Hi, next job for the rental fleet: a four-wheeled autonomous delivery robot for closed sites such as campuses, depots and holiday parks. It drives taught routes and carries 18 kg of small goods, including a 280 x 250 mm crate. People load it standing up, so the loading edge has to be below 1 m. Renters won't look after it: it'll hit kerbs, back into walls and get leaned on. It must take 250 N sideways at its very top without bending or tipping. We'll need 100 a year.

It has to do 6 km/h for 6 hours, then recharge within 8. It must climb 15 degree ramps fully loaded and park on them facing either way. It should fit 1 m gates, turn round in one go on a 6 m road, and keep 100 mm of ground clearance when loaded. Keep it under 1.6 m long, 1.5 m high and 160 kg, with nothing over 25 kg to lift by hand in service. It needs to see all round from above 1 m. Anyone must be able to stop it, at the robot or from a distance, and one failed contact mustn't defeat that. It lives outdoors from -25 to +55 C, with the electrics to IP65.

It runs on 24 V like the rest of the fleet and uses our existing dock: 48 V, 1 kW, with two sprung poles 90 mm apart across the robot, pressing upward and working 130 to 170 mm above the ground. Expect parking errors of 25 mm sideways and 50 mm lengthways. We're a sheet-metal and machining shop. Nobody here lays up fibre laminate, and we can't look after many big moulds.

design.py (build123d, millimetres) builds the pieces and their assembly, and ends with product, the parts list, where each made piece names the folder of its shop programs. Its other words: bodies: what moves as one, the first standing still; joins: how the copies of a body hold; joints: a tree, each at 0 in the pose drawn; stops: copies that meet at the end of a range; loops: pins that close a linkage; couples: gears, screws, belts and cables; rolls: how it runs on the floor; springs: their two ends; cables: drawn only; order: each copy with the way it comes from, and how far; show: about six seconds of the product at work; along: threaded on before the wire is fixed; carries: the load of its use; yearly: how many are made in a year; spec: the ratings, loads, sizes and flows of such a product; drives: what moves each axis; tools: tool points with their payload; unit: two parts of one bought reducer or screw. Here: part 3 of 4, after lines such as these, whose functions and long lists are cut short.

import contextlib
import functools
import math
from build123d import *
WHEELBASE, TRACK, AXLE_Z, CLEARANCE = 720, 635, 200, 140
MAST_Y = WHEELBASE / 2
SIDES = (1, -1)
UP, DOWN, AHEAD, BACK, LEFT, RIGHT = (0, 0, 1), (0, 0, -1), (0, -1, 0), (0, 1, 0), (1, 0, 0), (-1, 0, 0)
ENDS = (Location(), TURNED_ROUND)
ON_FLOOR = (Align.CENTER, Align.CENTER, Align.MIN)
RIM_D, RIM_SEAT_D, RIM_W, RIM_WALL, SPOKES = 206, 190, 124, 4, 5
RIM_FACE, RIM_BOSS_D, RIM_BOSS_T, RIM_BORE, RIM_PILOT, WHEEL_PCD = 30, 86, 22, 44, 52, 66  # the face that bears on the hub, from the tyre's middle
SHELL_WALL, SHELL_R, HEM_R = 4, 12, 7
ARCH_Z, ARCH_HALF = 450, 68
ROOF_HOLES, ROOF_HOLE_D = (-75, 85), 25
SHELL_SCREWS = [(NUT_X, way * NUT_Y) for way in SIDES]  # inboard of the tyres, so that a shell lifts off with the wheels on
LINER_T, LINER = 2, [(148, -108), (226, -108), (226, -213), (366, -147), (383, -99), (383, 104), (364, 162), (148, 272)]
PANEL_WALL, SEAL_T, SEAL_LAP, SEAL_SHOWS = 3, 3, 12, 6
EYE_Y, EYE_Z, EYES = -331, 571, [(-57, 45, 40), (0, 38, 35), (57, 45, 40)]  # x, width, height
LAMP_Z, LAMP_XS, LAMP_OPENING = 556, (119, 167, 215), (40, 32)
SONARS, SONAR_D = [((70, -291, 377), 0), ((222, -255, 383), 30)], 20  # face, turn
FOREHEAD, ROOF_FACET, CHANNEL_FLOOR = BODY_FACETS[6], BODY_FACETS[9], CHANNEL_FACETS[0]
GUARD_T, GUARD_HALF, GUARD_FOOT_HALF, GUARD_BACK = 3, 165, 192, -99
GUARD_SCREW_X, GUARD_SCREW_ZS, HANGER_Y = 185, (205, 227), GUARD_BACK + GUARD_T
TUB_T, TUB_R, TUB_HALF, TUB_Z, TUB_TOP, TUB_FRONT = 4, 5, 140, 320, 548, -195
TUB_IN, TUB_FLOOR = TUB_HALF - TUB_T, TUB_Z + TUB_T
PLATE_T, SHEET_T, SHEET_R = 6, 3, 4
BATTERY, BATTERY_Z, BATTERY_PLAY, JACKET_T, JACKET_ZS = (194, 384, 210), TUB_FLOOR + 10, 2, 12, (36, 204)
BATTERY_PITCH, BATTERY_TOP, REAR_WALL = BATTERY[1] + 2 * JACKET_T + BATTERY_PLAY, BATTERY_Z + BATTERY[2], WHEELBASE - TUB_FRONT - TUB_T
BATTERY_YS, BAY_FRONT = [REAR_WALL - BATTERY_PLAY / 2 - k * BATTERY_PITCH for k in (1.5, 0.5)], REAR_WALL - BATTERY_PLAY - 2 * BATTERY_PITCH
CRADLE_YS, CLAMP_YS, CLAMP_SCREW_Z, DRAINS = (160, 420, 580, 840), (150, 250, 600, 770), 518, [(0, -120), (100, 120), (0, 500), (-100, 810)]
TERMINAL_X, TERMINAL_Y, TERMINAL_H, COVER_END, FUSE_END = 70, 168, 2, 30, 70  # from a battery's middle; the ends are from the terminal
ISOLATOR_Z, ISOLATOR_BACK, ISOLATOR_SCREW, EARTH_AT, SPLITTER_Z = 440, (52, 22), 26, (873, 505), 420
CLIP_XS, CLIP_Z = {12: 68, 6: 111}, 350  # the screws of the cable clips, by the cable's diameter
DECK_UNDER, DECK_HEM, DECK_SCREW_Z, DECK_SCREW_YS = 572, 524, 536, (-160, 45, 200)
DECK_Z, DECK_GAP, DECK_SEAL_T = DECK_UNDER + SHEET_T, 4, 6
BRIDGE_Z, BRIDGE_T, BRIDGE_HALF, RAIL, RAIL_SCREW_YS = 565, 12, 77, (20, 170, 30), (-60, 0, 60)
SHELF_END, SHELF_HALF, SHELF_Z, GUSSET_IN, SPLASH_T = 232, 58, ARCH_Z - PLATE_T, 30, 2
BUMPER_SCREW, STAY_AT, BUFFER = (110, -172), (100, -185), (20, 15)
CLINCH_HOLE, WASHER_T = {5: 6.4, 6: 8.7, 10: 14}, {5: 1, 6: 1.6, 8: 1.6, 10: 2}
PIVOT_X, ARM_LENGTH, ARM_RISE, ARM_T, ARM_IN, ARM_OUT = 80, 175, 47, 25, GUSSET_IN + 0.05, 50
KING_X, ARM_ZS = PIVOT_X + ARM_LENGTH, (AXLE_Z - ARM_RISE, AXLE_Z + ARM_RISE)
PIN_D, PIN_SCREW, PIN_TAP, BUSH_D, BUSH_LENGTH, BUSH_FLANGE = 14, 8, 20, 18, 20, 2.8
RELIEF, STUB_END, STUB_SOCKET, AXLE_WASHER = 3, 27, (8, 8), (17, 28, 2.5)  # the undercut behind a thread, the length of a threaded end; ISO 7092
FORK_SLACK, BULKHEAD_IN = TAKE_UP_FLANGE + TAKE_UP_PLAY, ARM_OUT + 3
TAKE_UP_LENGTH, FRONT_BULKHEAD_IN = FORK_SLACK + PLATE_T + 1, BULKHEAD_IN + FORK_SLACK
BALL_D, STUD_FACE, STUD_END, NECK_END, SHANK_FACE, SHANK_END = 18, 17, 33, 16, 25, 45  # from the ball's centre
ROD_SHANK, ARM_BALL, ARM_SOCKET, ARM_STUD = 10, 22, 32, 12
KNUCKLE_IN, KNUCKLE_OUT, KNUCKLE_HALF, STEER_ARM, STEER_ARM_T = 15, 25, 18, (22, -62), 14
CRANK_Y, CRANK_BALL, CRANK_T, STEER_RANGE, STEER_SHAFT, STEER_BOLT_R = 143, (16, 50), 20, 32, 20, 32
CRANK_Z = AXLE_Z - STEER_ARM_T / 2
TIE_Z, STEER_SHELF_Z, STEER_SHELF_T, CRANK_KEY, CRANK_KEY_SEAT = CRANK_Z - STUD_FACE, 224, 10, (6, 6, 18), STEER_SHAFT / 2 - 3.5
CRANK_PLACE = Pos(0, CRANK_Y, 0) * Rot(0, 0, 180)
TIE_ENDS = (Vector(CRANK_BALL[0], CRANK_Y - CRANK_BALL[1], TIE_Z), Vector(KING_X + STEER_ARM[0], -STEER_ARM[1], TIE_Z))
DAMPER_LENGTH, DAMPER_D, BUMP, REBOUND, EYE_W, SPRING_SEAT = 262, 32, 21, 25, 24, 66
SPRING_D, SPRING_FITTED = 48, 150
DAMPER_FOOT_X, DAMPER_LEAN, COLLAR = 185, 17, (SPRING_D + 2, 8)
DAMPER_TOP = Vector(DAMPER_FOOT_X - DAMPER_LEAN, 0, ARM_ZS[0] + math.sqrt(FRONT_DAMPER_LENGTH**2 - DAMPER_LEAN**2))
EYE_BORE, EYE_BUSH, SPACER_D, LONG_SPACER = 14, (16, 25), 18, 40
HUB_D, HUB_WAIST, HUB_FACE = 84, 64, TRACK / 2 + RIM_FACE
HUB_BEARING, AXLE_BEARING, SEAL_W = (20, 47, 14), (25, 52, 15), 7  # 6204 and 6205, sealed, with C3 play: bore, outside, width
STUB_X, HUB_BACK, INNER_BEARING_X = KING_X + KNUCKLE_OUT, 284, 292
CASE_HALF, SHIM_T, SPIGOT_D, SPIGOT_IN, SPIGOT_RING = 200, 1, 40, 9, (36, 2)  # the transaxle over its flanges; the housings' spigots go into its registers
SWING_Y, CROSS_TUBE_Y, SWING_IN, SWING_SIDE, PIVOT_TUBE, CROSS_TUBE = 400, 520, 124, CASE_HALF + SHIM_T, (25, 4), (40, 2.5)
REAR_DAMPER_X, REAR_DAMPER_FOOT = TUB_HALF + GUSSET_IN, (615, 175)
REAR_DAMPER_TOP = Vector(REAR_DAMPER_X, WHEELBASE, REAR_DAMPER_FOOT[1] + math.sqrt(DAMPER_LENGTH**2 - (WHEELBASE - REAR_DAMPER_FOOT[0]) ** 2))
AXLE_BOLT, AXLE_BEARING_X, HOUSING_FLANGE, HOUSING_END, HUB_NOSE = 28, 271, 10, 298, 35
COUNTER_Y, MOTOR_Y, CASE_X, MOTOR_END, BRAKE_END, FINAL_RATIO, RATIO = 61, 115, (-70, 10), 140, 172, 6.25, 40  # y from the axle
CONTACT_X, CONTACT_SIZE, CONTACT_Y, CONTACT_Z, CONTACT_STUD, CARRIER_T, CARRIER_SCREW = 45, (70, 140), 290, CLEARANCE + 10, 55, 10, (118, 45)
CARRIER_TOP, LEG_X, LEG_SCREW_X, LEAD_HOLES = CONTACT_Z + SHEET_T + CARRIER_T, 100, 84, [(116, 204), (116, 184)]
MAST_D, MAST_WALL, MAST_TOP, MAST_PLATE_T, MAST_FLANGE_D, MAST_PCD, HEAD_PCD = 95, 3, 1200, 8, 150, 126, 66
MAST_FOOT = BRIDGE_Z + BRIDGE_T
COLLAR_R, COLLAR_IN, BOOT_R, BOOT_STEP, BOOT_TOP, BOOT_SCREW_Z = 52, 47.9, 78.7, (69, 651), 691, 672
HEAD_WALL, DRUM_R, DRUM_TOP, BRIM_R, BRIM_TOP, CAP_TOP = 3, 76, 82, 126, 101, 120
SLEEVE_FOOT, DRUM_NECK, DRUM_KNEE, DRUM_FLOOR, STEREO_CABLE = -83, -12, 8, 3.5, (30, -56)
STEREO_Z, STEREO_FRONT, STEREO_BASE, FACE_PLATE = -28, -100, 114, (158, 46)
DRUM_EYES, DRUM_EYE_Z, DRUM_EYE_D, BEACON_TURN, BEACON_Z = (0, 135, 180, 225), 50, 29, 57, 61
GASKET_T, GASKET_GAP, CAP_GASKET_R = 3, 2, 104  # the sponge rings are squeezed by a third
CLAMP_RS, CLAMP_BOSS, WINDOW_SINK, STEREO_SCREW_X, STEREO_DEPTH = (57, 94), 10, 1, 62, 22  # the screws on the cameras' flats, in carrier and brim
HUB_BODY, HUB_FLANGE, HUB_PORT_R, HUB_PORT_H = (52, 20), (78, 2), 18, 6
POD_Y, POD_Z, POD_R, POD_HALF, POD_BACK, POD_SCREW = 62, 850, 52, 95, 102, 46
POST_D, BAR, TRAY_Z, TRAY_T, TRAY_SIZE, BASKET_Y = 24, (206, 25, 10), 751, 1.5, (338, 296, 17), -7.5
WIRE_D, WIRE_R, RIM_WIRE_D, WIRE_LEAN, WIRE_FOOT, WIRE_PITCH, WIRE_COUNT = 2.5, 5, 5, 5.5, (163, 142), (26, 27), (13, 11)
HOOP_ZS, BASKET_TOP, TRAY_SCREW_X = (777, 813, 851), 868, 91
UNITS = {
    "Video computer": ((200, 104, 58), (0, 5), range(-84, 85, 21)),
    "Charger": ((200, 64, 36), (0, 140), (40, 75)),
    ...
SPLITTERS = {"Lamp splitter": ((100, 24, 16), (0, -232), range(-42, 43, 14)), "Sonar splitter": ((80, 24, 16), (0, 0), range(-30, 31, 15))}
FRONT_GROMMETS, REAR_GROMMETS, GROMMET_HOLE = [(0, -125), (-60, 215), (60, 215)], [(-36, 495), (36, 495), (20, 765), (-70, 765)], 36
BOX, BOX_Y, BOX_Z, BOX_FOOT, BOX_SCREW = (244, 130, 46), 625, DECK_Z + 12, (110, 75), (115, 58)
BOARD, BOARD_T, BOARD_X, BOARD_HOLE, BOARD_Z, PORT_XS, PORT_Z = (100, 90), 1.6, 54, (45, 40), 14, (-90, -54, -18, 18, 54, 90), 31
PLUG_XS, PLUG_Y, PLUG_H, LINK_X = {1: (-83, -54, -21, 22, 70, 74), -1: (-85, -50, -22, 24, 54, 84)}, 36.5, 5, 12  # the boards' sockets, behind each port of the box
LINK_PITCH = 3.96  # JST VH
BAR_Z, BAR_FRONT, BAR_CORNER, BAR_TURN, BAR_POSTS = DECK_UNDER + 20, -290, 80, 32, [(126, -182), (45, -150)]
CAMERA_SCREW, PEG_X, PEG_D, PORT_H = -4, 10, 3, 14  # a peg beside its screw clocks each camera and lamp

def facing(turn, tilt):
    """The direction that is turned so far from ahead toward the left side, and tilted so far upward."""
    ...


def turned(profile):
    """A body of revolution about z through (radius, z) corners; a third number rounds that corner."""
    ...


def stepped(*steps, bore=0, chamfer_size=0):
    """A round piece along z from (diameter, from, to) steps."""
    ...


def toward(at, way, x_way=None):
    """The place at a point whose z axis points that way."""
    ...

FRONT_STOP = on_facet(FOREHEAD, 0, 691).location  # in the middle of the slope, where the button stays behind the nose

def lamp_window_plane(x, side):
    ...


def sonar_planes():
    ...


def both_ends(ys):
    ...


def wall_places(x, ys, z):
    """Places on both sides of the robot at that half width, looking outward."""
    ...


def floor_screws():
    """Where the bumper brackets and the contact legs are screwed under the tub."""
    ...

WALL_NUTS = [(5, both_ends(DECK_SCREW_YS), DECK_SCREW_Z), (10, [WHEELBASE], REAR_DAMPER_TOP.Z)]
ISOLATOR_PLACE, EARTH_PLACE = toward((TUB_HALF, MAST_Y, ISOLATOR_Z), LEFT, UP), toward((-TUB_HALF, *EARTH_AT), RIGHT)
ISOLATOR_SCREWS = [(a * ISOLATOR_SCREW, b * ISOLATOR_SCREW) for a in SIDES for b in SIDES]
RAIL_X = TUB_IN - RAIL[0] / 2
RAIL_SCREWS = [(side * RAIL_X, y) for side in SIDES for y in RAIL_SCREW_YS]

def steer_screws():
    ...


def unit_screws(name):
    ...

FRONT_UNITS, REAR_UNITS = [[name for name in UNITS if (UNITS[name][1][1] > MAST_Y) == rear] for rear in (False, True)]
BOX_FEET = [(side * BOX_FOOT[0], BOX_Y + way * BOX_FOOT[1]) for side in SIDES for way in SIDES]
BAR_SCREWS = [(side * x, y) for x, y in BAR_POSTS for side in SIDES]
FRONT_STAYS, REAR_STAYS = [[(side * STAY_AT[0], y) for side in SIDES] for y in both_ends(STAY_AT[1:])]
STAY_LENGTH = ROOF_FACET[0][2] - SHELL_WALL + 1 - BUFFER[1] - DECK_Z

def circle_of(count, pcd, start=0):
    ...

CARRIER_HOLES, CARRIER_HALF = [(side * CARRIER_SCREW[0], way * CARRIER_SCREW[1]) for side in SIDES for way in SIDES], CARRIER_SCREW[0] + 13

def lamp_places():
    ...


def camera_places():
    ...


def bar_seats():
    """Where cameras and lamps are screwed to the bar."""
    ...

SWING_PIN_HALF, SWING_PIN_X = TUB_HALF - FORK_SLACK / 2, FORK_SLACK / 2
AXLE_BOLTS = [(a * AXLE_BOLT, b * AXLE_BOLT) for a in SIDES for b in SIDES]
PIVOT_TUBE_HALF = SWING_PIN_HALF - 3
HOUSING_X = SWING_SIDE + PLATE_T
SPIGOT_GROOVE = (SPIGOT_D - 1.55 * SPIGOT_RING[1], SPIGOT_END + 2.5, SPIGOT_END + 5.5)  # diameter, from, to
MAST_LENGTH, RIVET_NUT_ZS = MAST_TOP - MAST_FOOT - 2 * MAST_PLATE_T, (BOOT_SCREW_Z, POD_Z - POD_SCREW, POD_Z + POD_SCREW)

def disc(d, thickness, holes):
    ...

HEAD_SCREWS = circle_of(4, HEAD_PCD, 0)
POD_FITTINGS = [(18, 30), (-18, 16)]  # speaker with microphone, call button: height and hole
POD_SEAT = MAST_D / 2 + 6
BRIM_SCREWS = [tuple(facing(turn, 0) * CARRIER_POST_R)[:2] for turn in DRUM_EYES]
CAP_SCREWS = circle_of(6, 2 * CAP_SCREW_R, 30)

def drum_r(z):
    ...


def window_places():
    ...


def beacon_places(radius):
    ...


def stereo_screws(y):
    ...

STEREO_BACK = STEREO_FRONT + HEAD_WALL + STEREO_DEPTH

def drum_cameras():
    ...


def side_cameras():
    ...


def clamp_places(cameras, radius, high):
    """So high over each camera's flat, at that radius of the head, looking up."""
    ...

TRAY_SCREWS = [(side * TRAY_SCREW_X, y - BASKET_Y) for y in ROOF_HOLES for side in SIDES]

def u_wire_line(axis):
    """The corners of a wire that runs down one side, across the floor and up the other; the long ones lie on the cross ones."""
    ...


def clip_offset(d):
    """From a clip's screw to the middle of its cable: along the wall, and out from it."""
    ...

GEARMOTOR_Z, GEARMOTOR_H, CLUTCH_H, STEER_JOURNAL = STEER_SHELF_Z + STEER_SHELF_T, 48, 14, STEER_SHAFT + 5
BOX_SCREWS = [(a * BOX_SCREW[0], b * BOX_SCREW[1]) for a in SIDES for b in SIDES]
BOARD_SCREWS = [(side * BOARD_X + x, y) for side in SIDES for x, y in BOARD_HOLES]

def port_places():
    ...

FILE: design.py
HUB_PORTS = {turn: tuple(facing(turn, 0) * HUB_PORT_R)[:2] for turn in range(0, 360, 45)}


def camera_hub():
    # clamped under the head's four screws: a socket on top for each camera and beacon, and one below for the mast's cable
    with BuildPart() as hub:
        add(disc(*HUB_FLANGE, [(x, y, 5.5) for x, y in HEAD_SCREWS]))
        add(stepped((HUB_BODY[0], 0, HUB_BODY[1]), (15, -8, 0)))
        with Locations(*[(x, y, HUB_BODY[1]) for x, y in [(0, 0), *HUB_PORTS.values()]]):
            Cylinder(4, HUB_PORT_H, align=ON_FLOOR)
    return hub.part


def panel_fitting(bezel, high, body, deep):
    """A round fitting that goes into its hole from the front."""
    return turned([(0, high), (bezel / 2 - high / 2, high), (bezel / 2, high / 2), (bezel / 2, 0), (body / 2, 0), (body / 2, -deep), (0, -deep)])


def sonar():
    # its rubber sleeve snaps in behind the bumper's wall
    r, wall = SONAR_D / 2, PANEL_WALL + 0.2
    return turned([(0, 1.5), (r + 1.7, 1.5), (r + 2.5, 0.7), (r + 2.5, 0), (r, 0), (r, -wall), (r + 0.7, -wall), (r - 0.5, -wall - 4), (r - 0.5, -18), (0, -18)])


def cable_bush():
    return turned([(5, 1.5), (8.5, 1.5), (8.5, 0), (7, 0), (7, -3.7), (7.7, -3.7), (6.5, -7), (5, -7)])


def stop_button():
    return stepped((22, -45, 0), (29, 0, 5), (18, 5, 9), (40, 9, 19), chamfer_size=2)


def roof_plane(y):
    at, normal = Vector(ROOF_FACET[0]), facing(*ROOF_FACET[1:])
    return Plane((0, y, at.Z - normal.Y * (y - at.Y) / normal.Z), x_dir=LEFT, z_dir=normal)


def post_boot():
    with BuildPart() as boot:
        add(turned([(POST_D / 2 - 0.65, -6), (21, -6), (21, 6), (15, 18), (POST_D / 2 - 0.65, 18)]))
        split(bisect_by=Plane((0, 0, 0), z_dir=roof_plane(0).z_dir))
    return boot.part


BOTTLE_D = 100


def bottle():
    r = BOTTLE_D / 2
    with BuildPart() as body:
        with BuildSketch(Plane.XZ):
            with BuildLine():
                Polyline((r - 14, -160), (0, -160), (0, 160), (15, 160), (15, 145), (13, 145), (13, 132))
                ThreePointArc((13, 132), (37, 99), (r, 58))
                Line((r, 58), (r, -140))
                ThreePointArc((r, -140), (r - 4, -152), (r - 14, -160))
            make_face()
        revolve(axis=Axis.Z)
    return body.part


# ================================================================ the plan of assembly: where each copy sits, on which body, and how it gets there
PLACES, BODIES, JOINS, STEPS = {}, {"frame": []}, [], [[]]
JOINTS, LOOPS, STOPS, SPRINGS = [], [], [], []
HERE, STAND, SIDEWAYS = Location(), Rot(90, 0, 0), Plane.YZ.location  # a flat piece across the robot, and along it
HANDS, SONAR_SPLITTER = {1: "left", -1: "right"}, toward((0, TUB_FRONT, SPLITTER_Z), AHEAD, LEFT)


def rounded(vector):
    return [round(value, 4) + 0 for value in vector]


def place(name, places, body="frame"):
    """Gives a piece these places on a body, and returns the names of the copies."""
    known = PLACES.setdefault(name, [])
    copies = [f"{name}-{len(known) + k + 1}" for k in range(len(places))]
    known += places
    BODIES.setdefault(body, []).extend(copies)
    return copies


def step(copies, way, travel, then=None):
    STEPS[-1].append({"put": copies, **({"path": [rounded(Vector(way) * travel), rounded(then)]} if then else {"from": rounded(way), "travel": travel})})


def put(name, places, travel, way=None, body="frame", then=None, **joins):
    """Places copies and brings them in, from that way or along their own z axis; a join names the copies that they are joined to."""
    copies, ways = place(name, places, body), {}
    for copy, at in zip(copies, places):
        ways.setdefault(tuple(rounded(way or Plane(at).z_dir)), []).append(copy)
    for way, batch in ways.items():
        step(batch, way, travel, then)
    JOINS.extend([copy, other, kind] for kind, others in joins.items() for copy in copies for other in others)
    return copies


@contextlib.contextmanager
def bench(name, *path):
    """What is built aside and then brought in; the path runs from its place outward."""
    STEPS.append([])
    yield
    group = {"group": name, "steps": STEPS.pop()}
    STEPS[0].append(group)
    STEPS[-1].append({"put": ["@" + name], "path": [rounded(move) for move in path]})


def joint(name, kind, on, at, axis, **words):
    """A joint, named after the body that it moves."""
    JOINTS.append({"name": name, "type": kind, "on": on, "moves": name, "at": rounded(at), "axis": rounded(axis), **words})


def flipped(places, deep=0):
    """The same places, so far in and looking the other way."""
    return [at * Pos(0, 0, -deep) * Rot(180, 0, 0) for at in places]


def either_way(way, thickness):
    """A flat piece as it is drawn (1), or turned over about x (-1)."""
    return HERE if way > 0 else Pos(0, 0, thickness) * Rot(180, 0, 0)


def on_level(points, z, way=UP):
    return [toward((x, y, z), way, LEFT) for x, y in points]


def on_washers(name, d, places, travel, body="frame"):
    """A washer at each place, and a screw or nut on it."""
    put(f"Washer M{d}", places, 10, body=body)
    put(name, [at * Pos(0, 0, WASHER_T[d]) for at in places], travel, body=body)


def bearing(size, at, outer_body, inner_body, seat):
    rings = place(f"Bearing {size} outer ring", [at], outer_body) + place(f"Bearing {size} inner ring", [at], inner_body)
    step(rings, Plane(at).z_dir, 40)
    JOINS.append([rings[0], seat, "press"])


def swing_range(pivot, foot, top):
    """The turns about the pivot, in a plane and toward the damper's top, at which the damper is drawn right out and pushed right in."""
    reach, span = math.dist(pivot, foot), math.dist(pivot, top)
    angle = lambda length: math.degrees(math.acos((reach**2 + span**2 - length**2) / (2 * reach * span)))
    return [round(angle(math.dist(foot, top)) - angle(DAMPER_LENGTH + stroke), 2) for stroke in (REBOUND, -BUMP)]


def damper(name, spring, foot, top, axis, carrier, path, sliding, long_side=0):
    """A damper with its spring, between a pin on the carrier and one on the frame; it is drawn right out only when its wheel hangs free.
    sliding: at its top and at its foot, the side along the axis whose spacer slides in through the plate; long_side: that of a long one inside the foot's fork."""
    way, hinge = (top - foot).normalized(), next(known for known in JOINTS if known["name"] == carrier)
    feet = [(foot - Vector(hinge["at"])).rotate(Axis((0, 0, 0), hinge["axis"]), angle) + Vector(hinge["at"]) for angle in (*hinge["range"], 0)]
    leans = [math.degrees(math.asin(way.cross((top - at).normalized()).dot(Vector(axis)))) for at in feet]
    at, drawn_out = toward(foot, way, Vector(axis).cross(way)), round((top - foot).length - DAMPER_LENGTH, 2)
    eyes = list(zip((top, foot), ("frame", carrier), sliding))
    spacer = lambda kind, eye, side, body: put(kind, [toward(eye, Vector(axis) * -side)], 45, Vector(axis) * side, body)
    with bench(name, path):
        parts = place("Damper body", [at * Pos(0, 0, drawn_out)], name) + place("Damper rod", [at], f"{name} rod")
        step(parts, way, 10)
        for eye, body, part in zip((top, foot), (name, f"{name} rod"), parts):
            put("Eye bush", [toward(eye, axis)], 30, body=body, press=[part])
        (spring,) = put(spring, [at * Pos(0, 0, SPRING_SEAT)], 220)
        put("Spring collar", [at * Pos(0, 0, SPRING_SEAT + SPRING_FITTED)], 70, body=name)
        put("Set screw", [at * toward((DAMPER_D / 2 + 8, 0, SPRING_SEAT + SPRING_FITTED + COLLAR[1] / 2), LEFT)], 15, body=name)
        for eye, body, slides in eyes:
            for side in [side for side in SIDES if side != slides]:
                spacer("Long spacer" if eye is foot and side == long_side else "Damper spacer", eye, side, body)
    for eye, body, slides in eyes:
        if slides:
            spacer("Long spacer", eye, slides, body)
    joint(name, "hinge", "frame", top, axis, range=[round(min(leans) - 0.1, 2), round(max(leans) + 0.1, 2)])
    joint(f"{name} rod", "slide", name, foot, way, range=[drawn_out - REBOUND, drawn_out + BUMP])
    LOOPS.append({"between": [f"{name} rod", carrier], "at": rounded(foot), "axis": rounded(axis)})
    SPRINGS.append({"copy": spring, "from": [f"{name} rod", rounded(foot + way * SPRING_SEAT)], "to": [name, rounded(foot + way * (SPRING_SEAT + SPRING_FITTED))]})
    return parts


def rod_end(name, nut, at, socket_body, stud_body):
    """With the thin nut that locks its shank where it was set."""
    parts = place(f"{name} socket", [at], socket_body) + place(f"{name} stud", [at], stud_body)
    step(parts, -Plane(at).z_dir, 40)
    put(nut, [at * toward((ROD_SHANK / 2 - SHANK_FACE, 0, 0), RIGHT, UP)], 35, body=socket_body)


def plan_frame():
    tub = put("Frame tub", [HERE], 10)
    walls = put("Cross wall", [end * Pos(0, TUB_FRONT + TUB_T, TUB_FLOOR) * STAND for end in ENDS], 250, UP, weld=tub)
    put("Battery stop", [Pos(0, BAY_FRONT, TUB_FLOOR) * STAND], 250, UP, weld=tub)
    put("Battery cradle", [Pos(0, y + TUB_T / 2, TUB_FLOOR) * STAND for y in CRADLE_YS], 250, UP, weld=tub)
    put("Bridge rail", [Pos(side * RAIL_X, MAST_Y, BRIDGE_Z) for side in SIDES], 30, weld=tub)
    bulkheads = [put(name, [Pos(0, y, 0) * STAND], 40, DOWN, weld=tub)[0] for name, y in (("Front bulkhead", -FRONT_BULKHEAD_IN), ("Bulkhead", BULKHEAD_IN + PLATE_T))]
    put("Bulkhead web", [Pos(-PLATE_T / 2, 0, 0) * SIDEWAYS], 200, DOWN, weld=tub + bulkheads)
    put("Steering stop", [CRANK_PLACE * Pos(0, 0, CRANK_Z + CRANK_T - PLATE_T - 2)], 160, BACK, weld=bulkheads[1:])
    put("Steering shelf", [CRANK_PLACE * Pos(0, 0, STEER_SHELF_Z)], 160, BACK, weld=bulkheads[1:])
    hangers, guard_hangers = [], []
    for side in SIDES:
        out, hand = (side, 0, 0), Rot(0, 0, 90 - side * 90)
        for y, way in ((0, 1), (WHEELBASE, -1)):
            shelf, gussets = put("Shell shelf", [Pos(0, y, SHELF_Z) * hand], 40, out, weld=tub), []
            for name, at in (("Shelf gusset" if y else "Damper gusset", -1), ("Shelf gusset", 1)):
                gussets += put(name, [Pos(0, y + at * (GUSSET_IN + PLATE_T / 2), 0) * hand * Pos(0, PLATE_T / 2, 0) * STAND], 110, out, weld=tub + shelf)
            put("Splash plate", [Pos(0, y, SHELF_Z - SPLASH_T) * hand * either_way(side * way, SPLASH_T)], 40, out, weld=tub + shelf)
        put("Damper lug", [Pos(0, WHEELBASE, 0) * hand * Pos(REAR_DAMPER_X + GUSSET_IN, 0, 0) * SIDEWAYS], 60, DOWN, weld=shelf + gussets)
        hangers += put("Swing hanger" if side > 0 else "Right swing hanger", [Pos(0, SWING_Y, 0) * hand * Pos(TUB_HALF, 0, 0) * SIDEWAYS], 40, out, weld=tub)
        guard_hangers += put("Guard hanger", [Pos(0, HANGER_Y + PLATE_T / 2, 0) * hand * Pos(0, PLATE_T / 2, 0) * STAND], 40, out, weld=tub)
    put("Guard stay", [Pos(0, 0, (sum(GUARD_SCREW_ZS) - PLATE_T) / 2)], 90, DOWN, weld=guard_hangers + bulkheads[:1])
    put("Hanger brace", [Pos(0, SWING_Y + PLATE_T / 2, 0) * STAND], 60, BACK, weld=tub + hangers)
    for side, hanger in zip(SIDES, guard_hangers):
        put("Clinch nut M6", [toward((side * GUARD_SCREW_X, HANGER_Y + PLATE_T, z), BACK) for z in GUARD_SCREW_ZS], 20, press=[hanger])
    for d, ys, z in WALL_NUTS:
        put(f"Clinch nut M{d}", flipped(wall_places(TUB_IN, ys, z)), 20, press=tub)
    put("Clinch nut M6", on_level(floor_screws(), TUB_FLOOR), 20, press=tub)
    put("Clinch nut M5", flipped([ISOLATOR_PLACE * Pos(at) for at in ISOLATOR_SCREWS], TUB_T), 70, press=tub)
    put("Cable bush", on_level(LEAD_HOLES, TUB_Z, DOWN), 15, snap=tub)
    put("Edge strip", [Pos(0, TUB_FRONT + TUB_T / 2, BATTERY_TOP)], 20, glue=walls[:1])
    put("Clinch stud", flipped([EARTH_PLACE]), 20, RIGHT, press=tub)
    put("Washer M6", flipped([EARTH_PLACE], TUB_T), 30)
    put("Lock nut M6", flipped([EARTH_PLACE], TUB_T + WASHER_T[6]), 30)
    for end, wall, sizes in zip((-1, 1), walls, ([6], [6, 12])):
        for d in sizes:
            put("Clinch nut M5", flipped([clip_place(end, d)], TUB_T), 20, press=[wall])
            put(f"Cable clip {d}", [clip_place(end, d)], 20)
            put("Button screw M5x8", [clip_place(end, d) * Pos(0, 0, 2)], 20)
    for end, wall in zip(ENDS, walls):
        screws = [end * SONAR_SPLITTER * Pos(at) for at in unit_screws("Sonar splitter")]
        put("Clinch nut M5", flipped(screws, TUB_T), 20, press=[wall])
        put("Sonar splitter", [end * SONAR_SPLITTER], 20)
        put("Button screw M5x10", [at * Pos(0, 0, SHEET_T) for at in screws], 20)


def clip_place(end, d):
    """On the outside of the front (-1) or rear (1) wall, at the right."""
    return toward((-CLIP_XS[d], MAST_Y + end * (MAST_Y - TUB_FRONT), CLIP_Z), (0, end, 0), RIGHT)


def wheel_place(side, y, x):
    return toward((side * x, y, AXLE_Z), (side, 0, 0), UP)


def plan_rear_axle():
    swing, axle, pivot = "swing frame", Pos(0, WHEELBASE, AXLE_Z), Vector(0, SWING_Y, AXLE_Z)
    pin_at, take_up = toward(pivot + Vector(SWING_PIN_X, 0, 0), LEFT), toward((FORK_SLACK - TUB_HALF, SWING_Y, AXLE_Z), RIGHT)
    put("Take-up bush", [take_up], 20, LEFT)
    with bench(swing, (0, 0, -200)):
        cross_tube = put("Cross tube", [toward((0, CROSS_TUBE_Y, AXLE_Z), LEFT)], 10, body=swing)
        arms = [put("Swing arm", [Pos(pivot) * Pos(side * (SWING_IN + PLATE_T / 2) - PLATE_T / 2, 0, 0) * SIDEWAYS], 90, (side, 0, 0), swing, weld=cross_tube)[0] for side in SIDES]
        tube = put("Pivot tube", [pin_at], 300, body=swing, weld=arms)
        for side in SIDES:
            put("Swing side plate", [axle * Pos(side * (SWING_SIDE + PLATE_T / 2) - PLATE_T / 2, 0, 0) * SIDEWAYS], 30, (side, 0, 0), swing, weld=cross_tube)
        put("Pivot bush", [Pos(SWING_PIN_X, 0, 0) * at for at in wall_places(PIVOT_TUBE_HALF, [SWING_Y], AXLE_Z)], 30, body=swing, press=tube)
        put("Swing pin", [pin_at], 300)
        parts = place("Transaxle case", [axle], swing) + place("Differential lock", [axle], swing) + place("Differential", [axle], "differential") + place("Countershaft", [axle * Pos(0, COUNTER_Y, 0)], "countershaft")
        for name, body in (("Motor stator", swing), ("Motor rotor", "rotor"), ("Motor brake", swing), ("Motor encoder", swing)):
            parts += place(name, [axle * Pos(0, MOTOR_Y, 0)], body)
        for side, hand in HANDS.items():
            parts += place(f"{hand.capitalize()} half shaft", [wheel_place(side, WHEELBASE, 0)], f"{hand} rear wheel")
        step(parts, BACK, 120)
        for side, hand in HANDS.items():
            wheel, at = f"{hand} rear wheel", functools.partial(wheel_place, side, WHEELBASE)
            put("Axle shim", [axle * Pos(side * (CASE_HALF + SHIM_T / 2) - SHIM_T / 2, 0, 0) * SIDEWAYS], 70, AHEAD, swing)
            with bench(f"{hand} housing", (side * 170, 0, 0)):
                housing = put("Bearing housing", [at(HOUSING_X)], 10, body=swing)
                put("Spigot ring", [at(HOUSING_X + sum(SPIGOT_GROOVE[1:]) / 2)], 10, (-side, 0, 0), swing)
            put("Screw M8x30", [at(HOUSING_X + HOUSING_FLANGE) * Pos(a, b) for a, b in AXLE_BOLTS], 40, body=swing)
            rings = place("Bearing 6205 outer ring", [at(AXLE_BEARING_X)], swing) + place("Bearing 6205 inner ring", [at(AXLE_BEARING_X)], wheel)
            step(rings, (side, 0, 0), 90)
            JOINS.append([rings[0], *housing, "press"])
            put("Retaining ring", [at(AXLE_BEARING_X + AXLE_BEARING[2])], 80, body=swing, snap=housing)
            put("Axle seal", flipped([at(HOUSING_END)]), 70, (side, 0, 0), swing, press=housing)
            put("Axle key", [at(HUB_FACE - 28) * Pos(AXLE_BEARING[0] / 2 - 4, 0)], 20, UP, wheel)
            put("Rear hub", [at(HUB_FACE)], 80, body=wheel)
            put("Hub washer", [at(HUB_FACE)], 20, body=wheel)
            put("Hub bolt, thread lock", [at(HUB_FACE + 4)], 40, body=wheel)
            joint(wheel, "hinge", swing, at(TRACK / 2).position, LEFT)
    on_washers("Screw M8x25", PIN_SCREW, [toward((TUB_HALF + PLATE_T, SWING_Y, AXLE_Z), LEFT)], 35)
    on_washers("Screw M8x30", PIN_SCREW, [take_up * Pos(0, 0, TAKE_UP_LENGTH)], 40)
    travel = swing_range((SWING_Y, AXLE_Z), REAR_DAMPER_FOOT, (WHEELBASE, REAR_DAMPER_TOP.Z))
    joint(swing, "hinge", "frame", pivot, LEFT, range=travel, holds_by="load")  # the springs carry it and the ground moves it, as they do the front arms
    for name, y in (("differential", 0), ("countershaft", COUNTER_Y), ("rotor", MOTOR_Y)):
        joint(name, "hinge", swing, (0, WHEELBASE + y, AXLE_Z), LEFT)
    for side, hand in HANDS.items():
        out, foot, top = Vector(side, 0, 0), Vector(side * REAR_DAMPER_X, *REAR_DAMPER_FOOT), Vector(side * REAR_DAMPER_X, WHEELBASE, REAR_DAMPER_TOP.Z)
        parts = damper(f"{hand} rear damper", "Rear spring", foot, top, LEFT, swing, (foot - top) * 1.2, (side, side), -side)
        on_washers("Bolt M10x90", 10, [toward(top + out * LONG_SPACER, out)], 100)
        put("Bolt M10x110", [toward(foot - out * (REAR_DAMPER_X - SWING_IN), -out)], 120, body=swing)
        on_washers("Lock nut M10", 10, [toward(foot + out * LONG_SPACER, out)], 25, swing)
    STOPS.extend({"joint": swing, "at": end, "between": parts} for end in travel)


def axle_nut(at, body):
    put("Axle washer", [at], 30, body=body)
    put("Axle nut", [at * Pos(0, 0, AXLE_WASHER[2])], 30, body=body)

def plan_front_corner(side):
    hand, out, half = HANDS[side], Vector(side, 0, 0), Rot(0, 0, 90 - side * 90)
    lower, upper, knuckle, wheel = (f"{hand} {name}" for name in ("lower arm", "upper arm", "knuckle", "front wheel"))
    at, pivots = functools.partial(wheel_place, side, 0), [Vector(side * PIVOT_X, 0, z) for z in ARM_ZS]
    take_ups = [toward(pivot + Vector(AHEAD) * BULKHEAD_IN, AHEAD) for pivot in pivots]
    put("Take-up bush", take_ups, 20, BACK)
    with bench(f"{hand} corner", out * 200):
        put("Knuckle", [Pos(side * KING_X, 0, AXLE_Z) * half * Rot(90 + side * 90, 0, 0)], 10, body=knuckle)
        put("Stub axle", [at(STUB_X)], 60, body=knuckle)
        axle_nut(flipped([at(KING_X - KNUCKLE_IN)])[0], knuckle)
        for body, pivot, roll in ((lower, pivots[0], 0), (upper, pivots[1], 180)):
            root = Pos(pivot) * half * Rot(roll, 0, 0)
            with bench(body, Plane(root).z_dir * -40):
                arm = put("Control arm", [root], 10, body=body)
                ball = place("Ball socket", [root * Pos(ARM_LENGTH, 0)], body) + place("Ball stud", [root * Pos(ARM_LENGTH, 0)], knuckle)
                step(ball, -Plane(root).z_dir, 55)
                JOINS.append([ball[0], *arm, "press"])
                put("Pivot bush", [toward(pivot + Vector(way) * ARM_OUT, way) for way in (AHEAD, BACK)], 30, body=body, press=arm)
        put("Arm pin", [toward(pivot, BACK) for pivot in pivots], 120)
    on_washers("Screw M8x25", PIN_SCREW, [toward(pivot + Vector(BACK) * (BULKHEAD_IN + PLATE_T), BACK) for pivot in pivots], 30)
    on_washers("Screw M8x30", PIN_SCREW, [at * Pos(0, 0, TAKE_UP_LENGTH) for at in take_ups], 35)
    with bench(f"{hand} hub", out * 90):
        hub = put("Front hub", [at(HUB_FACE)], 10, body=wheel)
        bearing(6204, flipped([at(INNER_BEARING_X + HUB_BEARING[2])])[0], wheel, knuckle, *hub)
        put("Bearing spacer", [at(INNER_BEARING_X + HUB_BEARING[2])], 60, body=knuckle)
        bearing(6204, at(HUB_FACE - HUB_BEARING[2]), wheel, knuckle, *hub)
        put("Hub seal", [at(HUB_BACK)], 20, -out, wheel, press=hub)
    axle_nut(at(HUB_FACE), knuckle)
    travel = swing_range((PIVOT_X, ARM_ZS[0]), (DAMPER_FOOT_X, ARM_ZS[0]), (DAMPER_TOP.X, DAMPER_TOP.Z))
    for body, pivot in zip((lower, upper), pivots):
        joint(body, "hinge", "frame", pivot, (0, -side, 0), range=travel, holds_by="load")
    foot, top = Vector(side * DAMPER_FOOT_X, 0, ARM_ZS[0]), Vector(side * DAMPER_TOP.X, 0, DAMPER_TOP.Z)
    parts = damper(f"{hand} front damper", "Front spring", foot, top, BACK, lower, (0, 0, -300), (-1, 0))
    for eye, head, nut, bolt, body in ((top, GUSSET_IN + PLATE_T, LONG_SPACER, "Bolt M10x100", "frame"), (foot, ARM_OUT, ARM_OUT, "Bolt M10x120", lower)):
        on_washers(bolt, 10, [toward(eye + Vector(BACK) * head, BACK)], 130, body)
        on_washers("Lock nut M10", 10, [toward(eye + Vector(AHEAD) * nut, AHEAD)], 25, body)
    joint(knuckle, "ball", lower, pivots[0] + out * ARM_LENGTH, UP, range={"tilt": [-16, 16], "lean": [-16, 16], "turn": [-27, 27]})
    joint(wheel, "hinge", knuckle, at(TRACK / 2).position, LEFT)
    LOOPS.append({"between": [upper, knuckle], "type": "ball", "at": rounded(pivots[1] + out * ARM_LENGTH), "axis": UP})
    STOPS.extend({"joint": lower, "at": end, "between": parts} for end in travel)


def plan_steering():
    crank, centre = "steering", CRANK_PLACE
    at = centre * Pos(0, 0, GEARMOTOR_Z)
    step(place("Steering gearmotor", [at]) + place("Steering shaft", [at], crank) + place("Angle sensor", [at * Pos(0, 0, GEARMOTOR_H + CLUTCH_H)]), BACK, 140)
    put("Screw M6x20", on_level([(x, CRANK_Y - y) for x, y in steer_screws()], STEER_SHELF_Z, DOWN), 25)
    put("Crank key", [centre * Pos(0, CRANK_KEY_SEAT, CRANK_Z + CRANK_T / 2 + 0.5) * Rot(0, 0, 90)], 15, AHEAD, crank)
    put("Steering crank", [centre * Pos(0, 0, CRANK_Z)], 30, DOWN, crank)
    put("Crank washer", on_level([(0, CRANK_Y)], CRANK_Z, DOWN), 15, body=crank)
    put("Screw M6x16", on_level([(0, CRANK_Y)], CRANK_Z - 4, DOWN), 25, body=crank)
    joint(crank, "hinge", "frame", (0, CRANK_Y, CRANK_Z), UP, range=[-STEER_RANGE, STEER_RANGE])


def plan_tie_rod(side):
    rod, knuckle, (inner, outer) = f"{HANDS[side]} tie rod", f"{HANDS[side]} knuckle", (Vector(side * end.X, end.Y, end.Z) for end in TIE_ENDS)
    way = (outer - inner).normalized()
    with bench(rod, (0, 0, -80)):
        put("Tie rod", [toward(inner + way * SHANK_FACE, way, UP)], 10, body=rod)
        for name, nut, at, out, body in (("Left-hand rod end", "Left-hand nut", inner, -way, "steering"), ("Rod end", "Thin nut M10", outer, way, knuckle)):
            with bench(f"{rod}, {name.lower()}", out * 40):
                rod_end(name, nut, toward(at, UP, out), rod, body)
    joint(rod, "ball", "steering", inner, UP, range={"tilt": [-15, 15], "lean": [-15, 15], "turn": [-42, 42]})
    LOOPS.append({"between": [rod, knuckle], "type": "ball", "at": rounded(outer), "axis": UP})


def plan_contacts():
    under, legs = CONTACT_Z + SHEET_T, [Pos(0, CONTACT_Y, 0) * Rot(0, 0, 90 - side * 90) for side in SIDES]
    for side, at in zip(SIDES, legs):
        with bench(f"{HANDS[side]} leg", (0, 0, -30)):
            leg = put("Contact leg", [at], 10)
            put("Clinch nut M6", [at * Pos(CARRIER_SCREW[0], way * CARRIER_SCREW[1], CARRIER_TOP + SHEET_T) for way in SIDES], 20, press=leg)
    put("Button screw M6x12", on_level(floor_screws()[4:], TUB_Z - SHEET_T, DOWN), 20)
    with bench("contacts", (0, 0, -50)):
        put("Contact carrier", [Pos(0, CONTACT_Y, under)], 10)
        for side, hand in HANDS.items():
            studs = [(side * CONTACT_X, CONTACT_Y + way * CONTACT_STUD) for way in SIDES]
            with bench(f"{hand} contact", (0, 0, -30)):
                contact = put("Charging plate", [Pos(side * CONTACT_X, CONTACT_Y, CONTACT_Z)], 10)
                put("Contact stud", on_level(studs, CONTACT_Z), 30, DOWN, press=contact)  # flush with the copper
            put("Washer M6", on_level(studs, CARRIER_TOP), 20)
            for at in on_level(studs, CARRIER_TOP):
                put("Contact boot", [at], 20, press=put("Lock nut M6", [at * Pos(0, 0, WASHER_T[6])], 20))
    put("Countersunk screw M6x20", on_level([(x, CONTACT_Y + y) for x, y in CARRIER_HOLES], under, DOWN), 30)


def plan_supply():
    put("Isolator", [ISOLATOR_PLACE], 40)
    put("Button screw M5x12", [ISOLATOR_PLACE * Pos(x, y, 5) for x, y in ISOLATOR_SCREWS], 20)
    for k, y in enumerate(BATTERY_YS):
        with bench(f"battery {k + 1}", (0, 0, 250)):
            at = Pos(0, y, BATTERY_Z)
            put("Heating jacket", [at], 200, glue=put("Battery", [at], 10))
    for k, y in enumerate(CLAMP_YS):
        with bench(f"clamp {k + 1}", (0, 0, 70)):
            clamp = put("Battery clamp", [Pos(0, y, 0)], 10)
            put("Clinch nut M5", flipped(wall_places(TUB_IN - SHEET_T, [y], CLAMP_SCREW_Z)), 20, press=clamp)
    put("Button screw M5x10", wall_places(TUB_HALF, CLAMP_YS, CLAMP_SCREW_Z), 20)
    for side, name in zip(SIDES, ("Terminal fuse", "Terminal cover")):
        put(name, [Pos(side * TERMINAL_X, y + TERMINAL_Y, BATTERY_TOP + TERMINAL_H) * Rot(0, 0, turn) for y, turn in zip(BATTERY_YS, (0, 180))], 30)


def plan_mast():
    bolts = [(x, MAST_Y + y) for x, y in circle_of(6, MAST_PCD)]
    bridge = put("Mast bridge", [Pos(0, MAST_Y, BRIDGE_Z)], 20)
    on_washers("Screw M8x30", 8, on_level([(x, MAST_Y + y) for x, y in RAIL_SCREWS], MAST_FOOT), 40)
    put("Deck seal", [end * toward((0, MAST_Y - BRIDGE_HALF, BRIDGE_Z + BRIDGE_T / 2), AHEAD, LEFT) for end in ENDS], 20, glue=bridge)
    with bench("mast", (0, 0, 30)):
        flange = put("Mast flange", [Pos(0, MAST_Y, MAST_FOOT)], 10)
        tube = put("Mast tube", [Pos(0, MAST_Y, MAST_FOOT + MAST_PLATE_T)], 20, weld=flange)
        put("Mast top plate", [Pos(0, MAST_Y, MAST_TOP - MAST_PLATE_T)], 20, weld=tube)
        put("Rivet nut", [toward((0, MAST_Y + MAST_D / 2 - 0.1, z), BACK) for z in RIVET_NUT_ZS], 20, crimp=tube)
    put("Screw M8x20", on_level(bolts, MAST_FOOT + MAST_PLATE_T), 30)


def equip(deck, units, grommets, stays):
    screws = [screw for name in units for screw in unit_screws(name)]
    put("Clinch nut M5", on_level(screws, DECK_UNDER, DOWN), 20, press=deck)
    put("Grommet", on_level(grommets, DECK_Z), 20, snap=deck)
    for name in units:
        put(name, on_level([UNITS[name][1]], DECK_Z), 30)
    put("Button screw M5x10", on_level(screws, DECK_Z + SHEET_T), 20)
    put("Clinch stud", on_level(stays, DECK_UNDER), 20, DOWN, press=deck)


def plan_decks():
    with bench("front deck", (0, -DECK_GAP, 0), (0, 0, 60)):
        deck = put("Front deck", [HERE], 10)
        put("Post plate", [Pos(0, 0, DECK_UNDER - MAST_PLATE_T)], 50, DOWN, weld=deck)
        put("Bolt M10x30", on_level([(0, y) for y in ROOF_HOLES], DECK_UNDER - MAST_PLATE_T, DOWN), 40)
        put("Standoff", on_level(BAR_SCREWS, DECK_UNDER), 60, DOWN, press=deck)
        equip(deck, FRONT_UNITS, FRONT_GROMMETS, FRONT_STAYS)
        with bench("camera bar", (0, 0, 70)):
            bar, screws = put("Camera bar", [HERE], 10), unit_screws("Lamp splitter")
            put("Clinch nut M5", on_level(screws, BAR_Z, DOWN), 20, press=bar)
            for at in camera_places():
                put("Lens hood", [at], 25, press=put("Nose camera", [at], 20))
            put("Infrared lamp", lamp_places(), 20)
            put("Button screw M5x10", flipped(bar_seats(), SHEET_T), 15)
            put("Lamp splitter", on_level([SPLITTERS["Lamp splitter"][1]], BAR_Z + SHEET_T), 20)
            put("Button screw M5x10", on_level(screws, BAR_Z + 2 * SHEET_T), 20)
        put("Button screw M5x10", on_level(BAR_SCREWS, BAR_Z + SHEET_T), 20)
    with bench("rear deck", (0, DECK_GAP, 0), (0, 0, 60)):
        equip(put("Rear deck", [HERE], 10), REAR_UNITS, REAR_GROMMETS, REAR_STAYS)
        box = Pos(0, BOX_Y, BOX_Z)
        put("Rubber mount", on_level(BOX_FEET, DECK_Z), 20)
        put("Lock nut M5", on_level(BOX_FEET, DECK_UNDER, DOWN), 15)
        put("Control box", [box], 20)
        put("Button screw M5x10", on_level(BOX_FEET, BOX_Z + 3), 60)
        put("Panel socket", [box * at for at in port_places()], 15)
        put("Power board", [box * Pos(BOARD_X, 0, BOARD_Z)], 50)
        put("Motion board", [box * Pos(-BOARD_X, 0, BOARD_Z)], 50)
        put("Board screw", [box * Pos(x, y, BOARD_Z + BOARD_T) for x, y in BOARD_SCREWS], 50)
        put("Control box lid", [box * Pos(0, 0, BOX[2])], 20)
        put("Button screw M4x12", [box * Pos(x, y, BOX[2] + 4) for x, y in BOX_SCREWS], 20)
    put("Button screw M5x10", wall_places(TUB_HALF + SHEET_T, both_ends(DECK_SCREW_YS), DECK_SCREW_Z), 20)
    put("Roof stay", on_level(FRONT_STAYS + REAR_STAYS, DECK_Z), 40)
    put("Roof buffer", on_level(FRONT_STAYS + REAR_STAYS, DECK_Z + STAY_LENGTH), 20)


def plan_body(end, front):
    name, ahead = ("front", Vector(AHEAD)) if front else ("rear", Vector(BACK))
    with bench(f"{name} shell", *([(0, 0, 10), ahead * 55, (0, 0, 400)] if front else [(0, 0, 400)])):
        shell = put("Front shell" if front else "Body shell", [end], 10)
        with bench(f"{name} panel", ahead * -110, (0, 0, -340)):
            panel = put("Sensor panel" if front else "Rear panel", [end], 10)
            if front:
                put("Eye window", [toward((x, EYE_Y + PANEL_WALL, EYE_Z), AHEAD, LEFT) for x, _, _ in EYES], 30, BACK, glue=panel)
                put("Lamp window", [lamp_window_plane(x, side).location for x in LAMP_XS for side in SIDES], 30, BACK, glue=panel)
            else:
                at = end * toward((0, EYE_Y, EYE_Z), AHEAD)
                put("Stop button", [at], 60)
                put("Ring nut M22", flipped([at], PANEL_WALL), 60)
            put("Panel seal", [end], 40, ahead, glue=panel + shell)
        for side in SIDES:
            ledge = end * Pos(0, 0, ARCH_Z + SHELL_WALL) * Rot(0, 0, 90 - side * 90)
            with bench(f"{name} {HANDS[-side * ahead.Y]} liner", (side * ahead.Y * 265, 0, 0), (0, 0, -150)):
                liner = put("Arch liner", [ledge * either_way(side, LINER_T)], 10, glue=shell)
                put("Nut plate", [ledge * Pos(0, y, LINER_T) for _, y in SHELL_SCREWS], 20, glue=liner)
        if not front:
            antennas = [end * roof_plane(y).location for y in ROOF_HOLES]
            put("Satellite antenna", antennas, 30)
            put("Ring nut M22", flipped(antennas, SHELL_WALL), 30)
        else:
            put("Stop button", [FRONT_STOP], 60)
            put("Ring nut M22", flipped([FRONT_STOP], SHELL_WALL), 60)
    for side in SIDES:
        put("Button screw M6x20", [end * at for at in on_level([(side * x, y) for x, y in SHELL_SCREWS], SHELF_Z, DOWN)], 25, then=(-side * ahead.Y * 220, 0, 0))
    with bench(f"{name} bumper", (0, 0, -3), ahead * 140):
        bumper = put("Bumper", [end], 10)
        put("Bumper bracket", [end], 60, -ahead, glue=bumper)
        put("Sonar", [end * plane.location for plane in sonar_planes()], 30, snap=bumper)
    put("Button screw M6x12", [end * at for at in on_level([(side * BUMPER_SCREW[0], BUMPER_SCREW[1]) for side in SIDES], TUB_Z - SHEET_T, DOWN)], 20)


def plan_guard():
    put("Guard plate", [Pos(0, HANGER_Y - GUARD_T / 2, 0) * Rot(0, 0, 90 - side * 90) * Pos(0, GUARD_T / 2, 0) * STAND for side in SIDES], 30, AHEAD)
    with bench("guard", (0, -130, 0)):
        guard = put("Guard", [HERE], 10)
        put("Left guard cheek", [HERE], 50, LEFT, weld=guard)
        put("Right guard cheek", [HERE], 50, RIGHT, weld=guard)
    put("Screw M6x16", [toward((side * GUARD_SCREW_X, GUARD_BACK - GUARD_T, z), AHEAD) for side in SIDES for z in GUARD_SCREW_ZS], 25)


HEAD, HUB_Z = Pos(0, MAST_Y, MAST_TOP), DRUM_FLOOR + 4


def plan_cameras(seats, radius, **joins):
    """Each goes in to its shoulder, and a screw's tip holds it by its flat."""
    put("Panorama camera", [HEAD * at for at in seats], 40, **joins)
    put("Tapping screw", [HEAD * at for at in clamp_places(seats, radius, 13)], 20)


def plan_head():
    put("Mast boot", [Pos(0, MAST_Y, MAST_FOOT)], 650)
    put("Button screw M4x12", [toward((0, MAST_Y + COLLAR_R, BOOT_SCREW_Z), BACK)], 20)
    put("Cable bush", [toward((0, MAST_Y + MAST_D / 2, POD_Z + POD_FITTINGS[1][0]), BACK)], 15, snap=["Mast tube-1"])
    with bench("pod", (0, 60, 0)):
        pod = put("Antenna pod", [Pos(0, MAST_Y + POD_Y, POD_Z)], 10)
        put("Antenna", [toward((22, MAST_Y + POD_BACK - HEAD_WALL, POD_Z - 14), AHEAD, LEFT)], 80, glue=pod)
        for name, (z, d) in zip(("Intercom", "Call button"), POD_FITTINGS):
            at = toward((0, MAST_Y + POD_BACK, POD_Z + z), BACK)
            put(name, [at], 30)
            put(f"Ring nut M{d}", flipped([at], HEAD_WALL), 70)
    put("Screw M4x12", [toward((0, MAST_Y + POD_SEAT, POD_Z + way * POD_SCREW), BACK) for way in SIDES], 70)
    with bench("head", (0, 0, 100)):
        drum = put("Head drum", [HEAD], 10)
        housing = put("Stereo housing", [HEAD], 120, DOWN, glue=drum)
        put("Face gasket", [HEAD * toward((0, STEREO_FRONT + HEAD_WALL + GASKET_GAP, STEREO_Z), AHEAD, LEFT)], 20, glue=housing)
        with bench("stereo camera", (0, -40, 0)):
            at = HEAD * toward((0, STEREO_FRONT + HEAD_WALL, STEREO_Z), AHEAD, LEFT)
            put("Stereo module", [at], 20, BACK, glue=put("Face plate", [at], 10))
        put("Screw M4x12", [HEAD * at for at in stereo_screws(STEREO_BACK + 4)], 100)
        put("Head window", [HEAD * at * Pos(0, 0, -WINDOW_SINK) for at in window_places()], 15, glue=drum)
        put("Beacon", [HEAD * at for at in beacon_places(drum_r(BEACON_Z + 8))], 20, glue=drum)
    with bench("carrier", (0, 0, 100)):
        put("Camera carrier", [HEAD], 10)
        plan_cameras(drum_cameras(), CLAMP_RS[0])
    put("Camera hub", [HEAD * Pos(0, 0, HUB_Z)], 100)
    on_washers("Screw M5x20", 5, [HEAD * at for at in on_level(HEAD_SCREWS, HUB_Z + HUB_FLANGE[1])], 90)
    put("Drum gasket", [HEAD * Pos(0, 0, DRUM_TOP)], 20, glue=drum)
    brim = put("Head brim", [HEAD], 20)
    put("Tapping screw", [HEAD * at for at in on_level(BRIM_SCREWS, DRUM_TOP + 3)], 30)
    plan_cameras(side_cameras(), CLAMP_RS[1], glue=brim)  # these look out without a window: neutral-cure silicone fills the gap round each, and shuts its cable's hole
    put("Cap gasket", [HEAD * Pos(0, 0, BRIM_TOP - HEAD_WALL)], 20, glue=brim)
    put("Head cap", [HEAD], 20)
    for x, y in CAP_SCREWS:
        put("Tapping screw", [HEAD * toward((x, y, BRIM_TOP - 6), DOWN)], 20, then=(x, y, 0))


def plan_basket():
    middle = Pos(0, BASKET_Y, 0)
    for y in ROOF_HOLES:
        post = put("Basket post", [Pos(0, y, DECK_Z)], 180)
        put("Post boot", [Pos(roof_plane(y).origin)], 80, press=post)
        put("Basket bar", [Pos(0, y, TRAY_Z - BAR[2])], 20)
        put("Countersunk screw", [Pos(0, y, TRAY_Z)], 35)
    with bench("basket", (0, 0, 30)):
        rim = put("Basket rim", [middle * Pos(0, 0, BASKET_TOP)], 10)
        rows = [[pitch * (k - (count - 1) / 2) for k in range(count)] for pitch, count in zip(WIRE_PITCH, WIRE_COUNT)]
        cross = put("Cross wire", [middle * Pos(x, 0, TRAY_Z) * Rot(0, 0, 90) for x in rows[0]], 130, weld=rim)
        long = put("Long wire", [middle * Pos(0, y, TRAY_Z) for y in rows[1]], 130, weld=rim)
        for name, z in zip(("Upper hoop", "Middle hoop", "Lower hoop"), HOOP_ZS[::-1]):
            put(name, [middle * Pos(0, 0, z)], 120, DOWN, weld=cross + long)
        put("Basket tray", [middle * Pos(0, 0, TRAY_Z)], 30, DOWN, weld=cross)
    put("Button screw M6x20", [middle * at for at in on_level(TRAY_SCREWS, TRAY_Z + TRAY_T)], 25)
    put("Lock nut M6", [middle * at for at in on_level(TRAY_SCREWS, TRAY_Z - BAR[2], DOWN)], 12)
    rise = math.sqrt(((BOTTLE_D + WIRE_D) / 2) ** 2 - (WIRE_PITCH[1] / 2) ** 2)
    put("Bottle", [middle * toward((0, sum(rows[1][3:5]) / 2, TRAY_Z + u_wire_line(0)[1][2] + rise), RIGHT)], 130, UP, rests=long[3:5])


def plan_wheels():
    for axle, y in (("front", 0), ("rear", WHEELBASE)):
        for side, hand in HANDS.items():
            wheel, at = f"{hand} {axle} wheel", wheel_place(side, y, TRACK / 2)
            parts = place("Tyre", [at], wheel) + place("Rim", [at], wheel)
            step(parts, (side, 0, 0), 150)
            put("Screw M8x30", [at * Pos(a, b, RIM_FACE + RIM_BOSS_T - 9) for a, b in circle_of(SPOKES, WHEEL_PCD)], 45, body=wheel)
            put("Hub cap", [at * Pos(0, 0, RIM_FACE + RIM_BOSS_T)], 20, body=wheel, snap=parts[1:])


plan_frame()
plan_rear_axle()
plan_front_corner(1)
plan_front_corner(-1)
plan_steering()
plan_tie_rod(1)
plan_tie_rod(-1)
plan_contacts()
plan_supply()
plan_mast()
plan_decks()
plan_body(ENDS[0], front=True)
plan_body(ENDS[1], front=False)
plan_guard()
plan_head()
plan_basket()
plan_wheels()


def placed(name, piece):
    return [at * piece for at in PLACES[name]]


# ================================================================ cables: power on the left, signals on the right; each ends in a keyed plug or a lug
CABLES, LANE_Z, BOX_LEVEL, PLUG_Z = [], BATTERY_TOP + 10, BOX_Z + PORT_Z, BOX_Z + BOARD_Z + BOARD_T + PLUG_H


def cable(d, *corners, colour="black", swinging=(), body="frame"):
    """A cable along these corners, each bent round to more than three diameters; it may go on to (point, direction) places on the swing frame."""
    points = [Vector(*corner) for corner in corners]
    ways = [(b - a).normalized() for a, b in zip(points, points[1:])]
    stations = [(points[0], ways[0])]
    for point, a, b in zip(points[1:], ways, ways[1:]):
        reach = 3.25 * d * math.tan(math.radians(a.get_angle(b) / 2))
        stations += [(point - a * reach, a), (point + b * reach, b)] if reach > 0.5 else []
    through = [[body, rounded(at), rounded(way)] for at, way in [*stations, (points[-1], ways[-1])]]
    CABLES.append({"d": d, "finish": f"{colour} rubber", "through": through + [["swing frame", rounded(at), way] for at, way in swinging]})


def socket(name, k, high, shift=0):
    """From that height down into a unit's socket."""
    (_, _, tall), (x, y), sockets = UNITS[name]
    return [(x + sockets[k] + shift, y, high), (x + sockets[k] + shift, y, DECK_Z + tall + 6)]


def from_box(x, way):
    """Out of one of the control box's sockets."""
    return [(x, BOX_Y + way * y, BOX_LEVEL) for y in (BOX[1] / 2 + PORT_H, 113)]


def splitter_socket(name, at, k, out):
    """From so far out into a socket of the splitter at that place."""
    (_, _, tall), _, sockets = SPLITTERS[name]
    return [(at * Pos(sockets[k], 0, tall + 6 + far)).position for far in (out, 0)]


def rise(grommet, dx, dy, high):
    """From the lane under the decks up through a grommet."""
    return [(grommet[0] + dx, grommet[1] + dy, z) for z in (LANE_Z, high)]


def lane(x, *ys):
    return [(x, y, LANE_Z) for y in ys]


def clipped(end, d, *heights):
    """Down an end wall through the clip that takes the cable's pull."""
    along, out = clip_offset(d)
    at = (clip_place(end, d) * Pos(along, 0, out)).position
    return [(at.X, at.Y, z) for z in heights]


def plan_power():
    nose, _, left = FRONT_GROMMETS
    _, near, middle, right = REAR_GROMMETS
    front, rear = [y + TERMINAL_Y for y in BATTERY_YS]
    cable(8, *lane(TERMINAL_X, rear - FUSE_END, 720), *lane(-TERMINAL_X, 600, front + COVER_END))
    entry = ISOLATOR_Z + math.sqrt((ISOLATOR_BACK[0] / 2) ** 2 - 12**2)
    cable(8, *lane(TERMINAL_X, front + FUSE_END, 562), *lane(128, 562), (128, 500, 505), (128, MAST_Y + 12, 505), (128, MAST_Y + 12, entry), colour="red")
    cable(8, (122, MAST_Y - 12, entry), (119, MAST_Y - 12, 520), (119, 640, 520), *lane(119, 675), *lane(16, 710), *rise(middle, -4, 0, 645), *socket("Fuse box", 0, 645), colour="red")
    cable(8, *socket("Fuse box", 4, 662)[::-1], *socket("Contactor", 2, 662), colour="red")
    cable(8, *socket("Contactor", 0, 662)[::-1], *socket("Traction controller", 4, 662), colour="red")
    cable(8, *lane(-TERMINAL_X, rear - COVER_END), *rise(right, 0, 0, 655), *socket("Traction controller", 2, 655))
    # below its clip the motor's cable hangs in a loop behind the axle, with slack for the wheels to hang free
    cable(12, *socket("Traction controller", 3, 665)[::-1], *clipped(1, 12, 665, TUB_Z), swinging=[((0, 960, AXLE_Z), LEFT), ((60, 900, AXLE_Z), AHEAD), ((60, WHEELBASE + MOTOR_Y + 52.5, AXLE_Z), AHEAD)])
    for side, hole, colour in zip(SIDES, LEAD_HOLES, ("red", "black")):
        stud = (side * CONTACT_X, CONTACT_Y - CONTACT_STUD)
        cable(5, (*stud, CARRIER_TOP + 13), (*stud, 215), (85, hole[1], 240), (*hole, 270), (*hole, LANE_Z), *rise(left, side * 3 - 4, 6, 600), (75 + side * 3, 176, 642), *socket("Charger", 1, 642, side * 3), colour=colour)
    cable(5, *socket("Charger", 0, 642, 3)[::-1], (43, 176, 642), *rise(left, -1, -1, 600)[::-1], *lane(50, 260, 600), *lane(27, 690), *rise(middle, 7, 0, 636), *socket("Fuse box", 1, 636), colour="red")
    cable(5, *socket("Charger", 0, 642, -3)[::-1], (37, 176, 642), *rise(left, -7, -1, 600)[::-1], *lane(20, 260, 560), *lane(-10, rear), *lane(14 - TERMINAL_X, rear))
    earth = (TUB_T - TUB_HALF + 7, EARTH_AT[0])
    cable(5, *lane(-14 - TERMINAL_X, rear), (*earth, LANE_Z), (*earth, EARTH_AT[1] + 6), colour="green")
    jacket_x, jacket_z = (BATTERY[0] + JACKET_T) / 2, BATTERY_Z + JACKET_ZS[1]
    cable(4, (jacket_x, 796, jacket_z), *lane(jacket_x, 796), *rise(middle, 0, 9, 630), *socket("Fuse box", 2, 630), colour="red")
    cable(4, (-jacket_x, 820, jacket_z), *lane(-jacket_x, 820), *lane(-14 - TERMINAL_X, rear - 14))
    cable(4, (-jacket_x, 530, jacket_z), *lane(-jacket_x, 530, 460), (-jacket_x, 460, jacket_z))
    cable(5, *from_box(90, 1), (92, 775, 640), *socket("Fuse box", 3, 640), colour="red")
    cable(5, *from_box(54, 1), (0, 790, 670), *socket("Traction controller", 2, 670, 4))
    cable(6, *from_box(90, -1), *rise(near, 7, 0, 592)[::-1], *lane(43, 450, 260), *rise(left, 7, -1, 598), (88, 140, 664), *socket("Video computer", 8, 664))
    cable(6, *from_box(18, -1), *rise(near, -7, 0, 592)[::-1], *lane(29, 450, 250, -80), *rise(nose, 7, 0, 632), *socket("Radio stop receiver", 0, 632))
    # the front stop button's lead lies in a loop under the roof, so that the shell can be lifted and the lead unplugged
    tail = [(FRONT_STOP * Pos(0, 0, -back)).position for back in (63, 45)]
    cable(5, *socket("Radio stop receiver", 1, 682)[::-1], (-70, -125, 682), (-70, -215, 682), *tail)
    # the rear shell's leads have slack enough to lift it and unplug them
    cable(5, *from_box(18, 1), (26, 785, 600), (26, 945, 600), (90, 960, 600), (90, 965, 490), (0, 970, 490), (0, 970, EYE_Z), (0, WHEELBASE - EYE_Y - 45, EYE_Z))
    splitter = Pos(*SPLITTERS["Lamp splitter"][1], BAR_Z + SHEET_T)
    cable(5, *from_box(54, -1), *rise(near, 0, 0, 592)[::-1], *lane(36, 450, 260), *lane(20, 150, -80), *rise(nose, 0, -7, 640), *splitter_socket("Lamp splitter", splitter, 3, 23))
    for k, at in zip((0, 1, 2, 4, 5, 6), sorted(lamp_places(), key=lambda at: at.position.X)):
        top = (at * Pos(0, 0, 8)).position
        cable(3, *splitter_socket("Lamp splitter", splitter, k, 12)[::-1], (top.X, top.Y, BAR_Z + 16), (top.X, top.Y, LAMP_Z + 13))
    # between the boards' plugs: a lead for the logic's supply, the relays' checks and the 12 V converter's switch, and wires of 0.75 mm2 for minus and the stop circuit's 24 V
    for pin, (d, high, colour) in enumerate(((3, 16, "black"), (2, 12, "black"), (2, 20, "red"))):
        cable(d, *[(side * LINK_X, BOX_Y + side * pin * LINK_PITCH, PLUG_Z + up) for side, up in ((1, 0), (1, high), (-1, high), (-1, 0))], colour=colour)
    for way in SIDES:
        for x, plug_x in zip(PORT_XS, PLUG_XS[way]):
            cable(3, (plug_x, BOX_Y + way * PLUG_Y, PLUG_Z), *[(x, BOX_Y + way * y, BOX_LEVEL) for y in (47, BOX[1] / 2 - 8)])
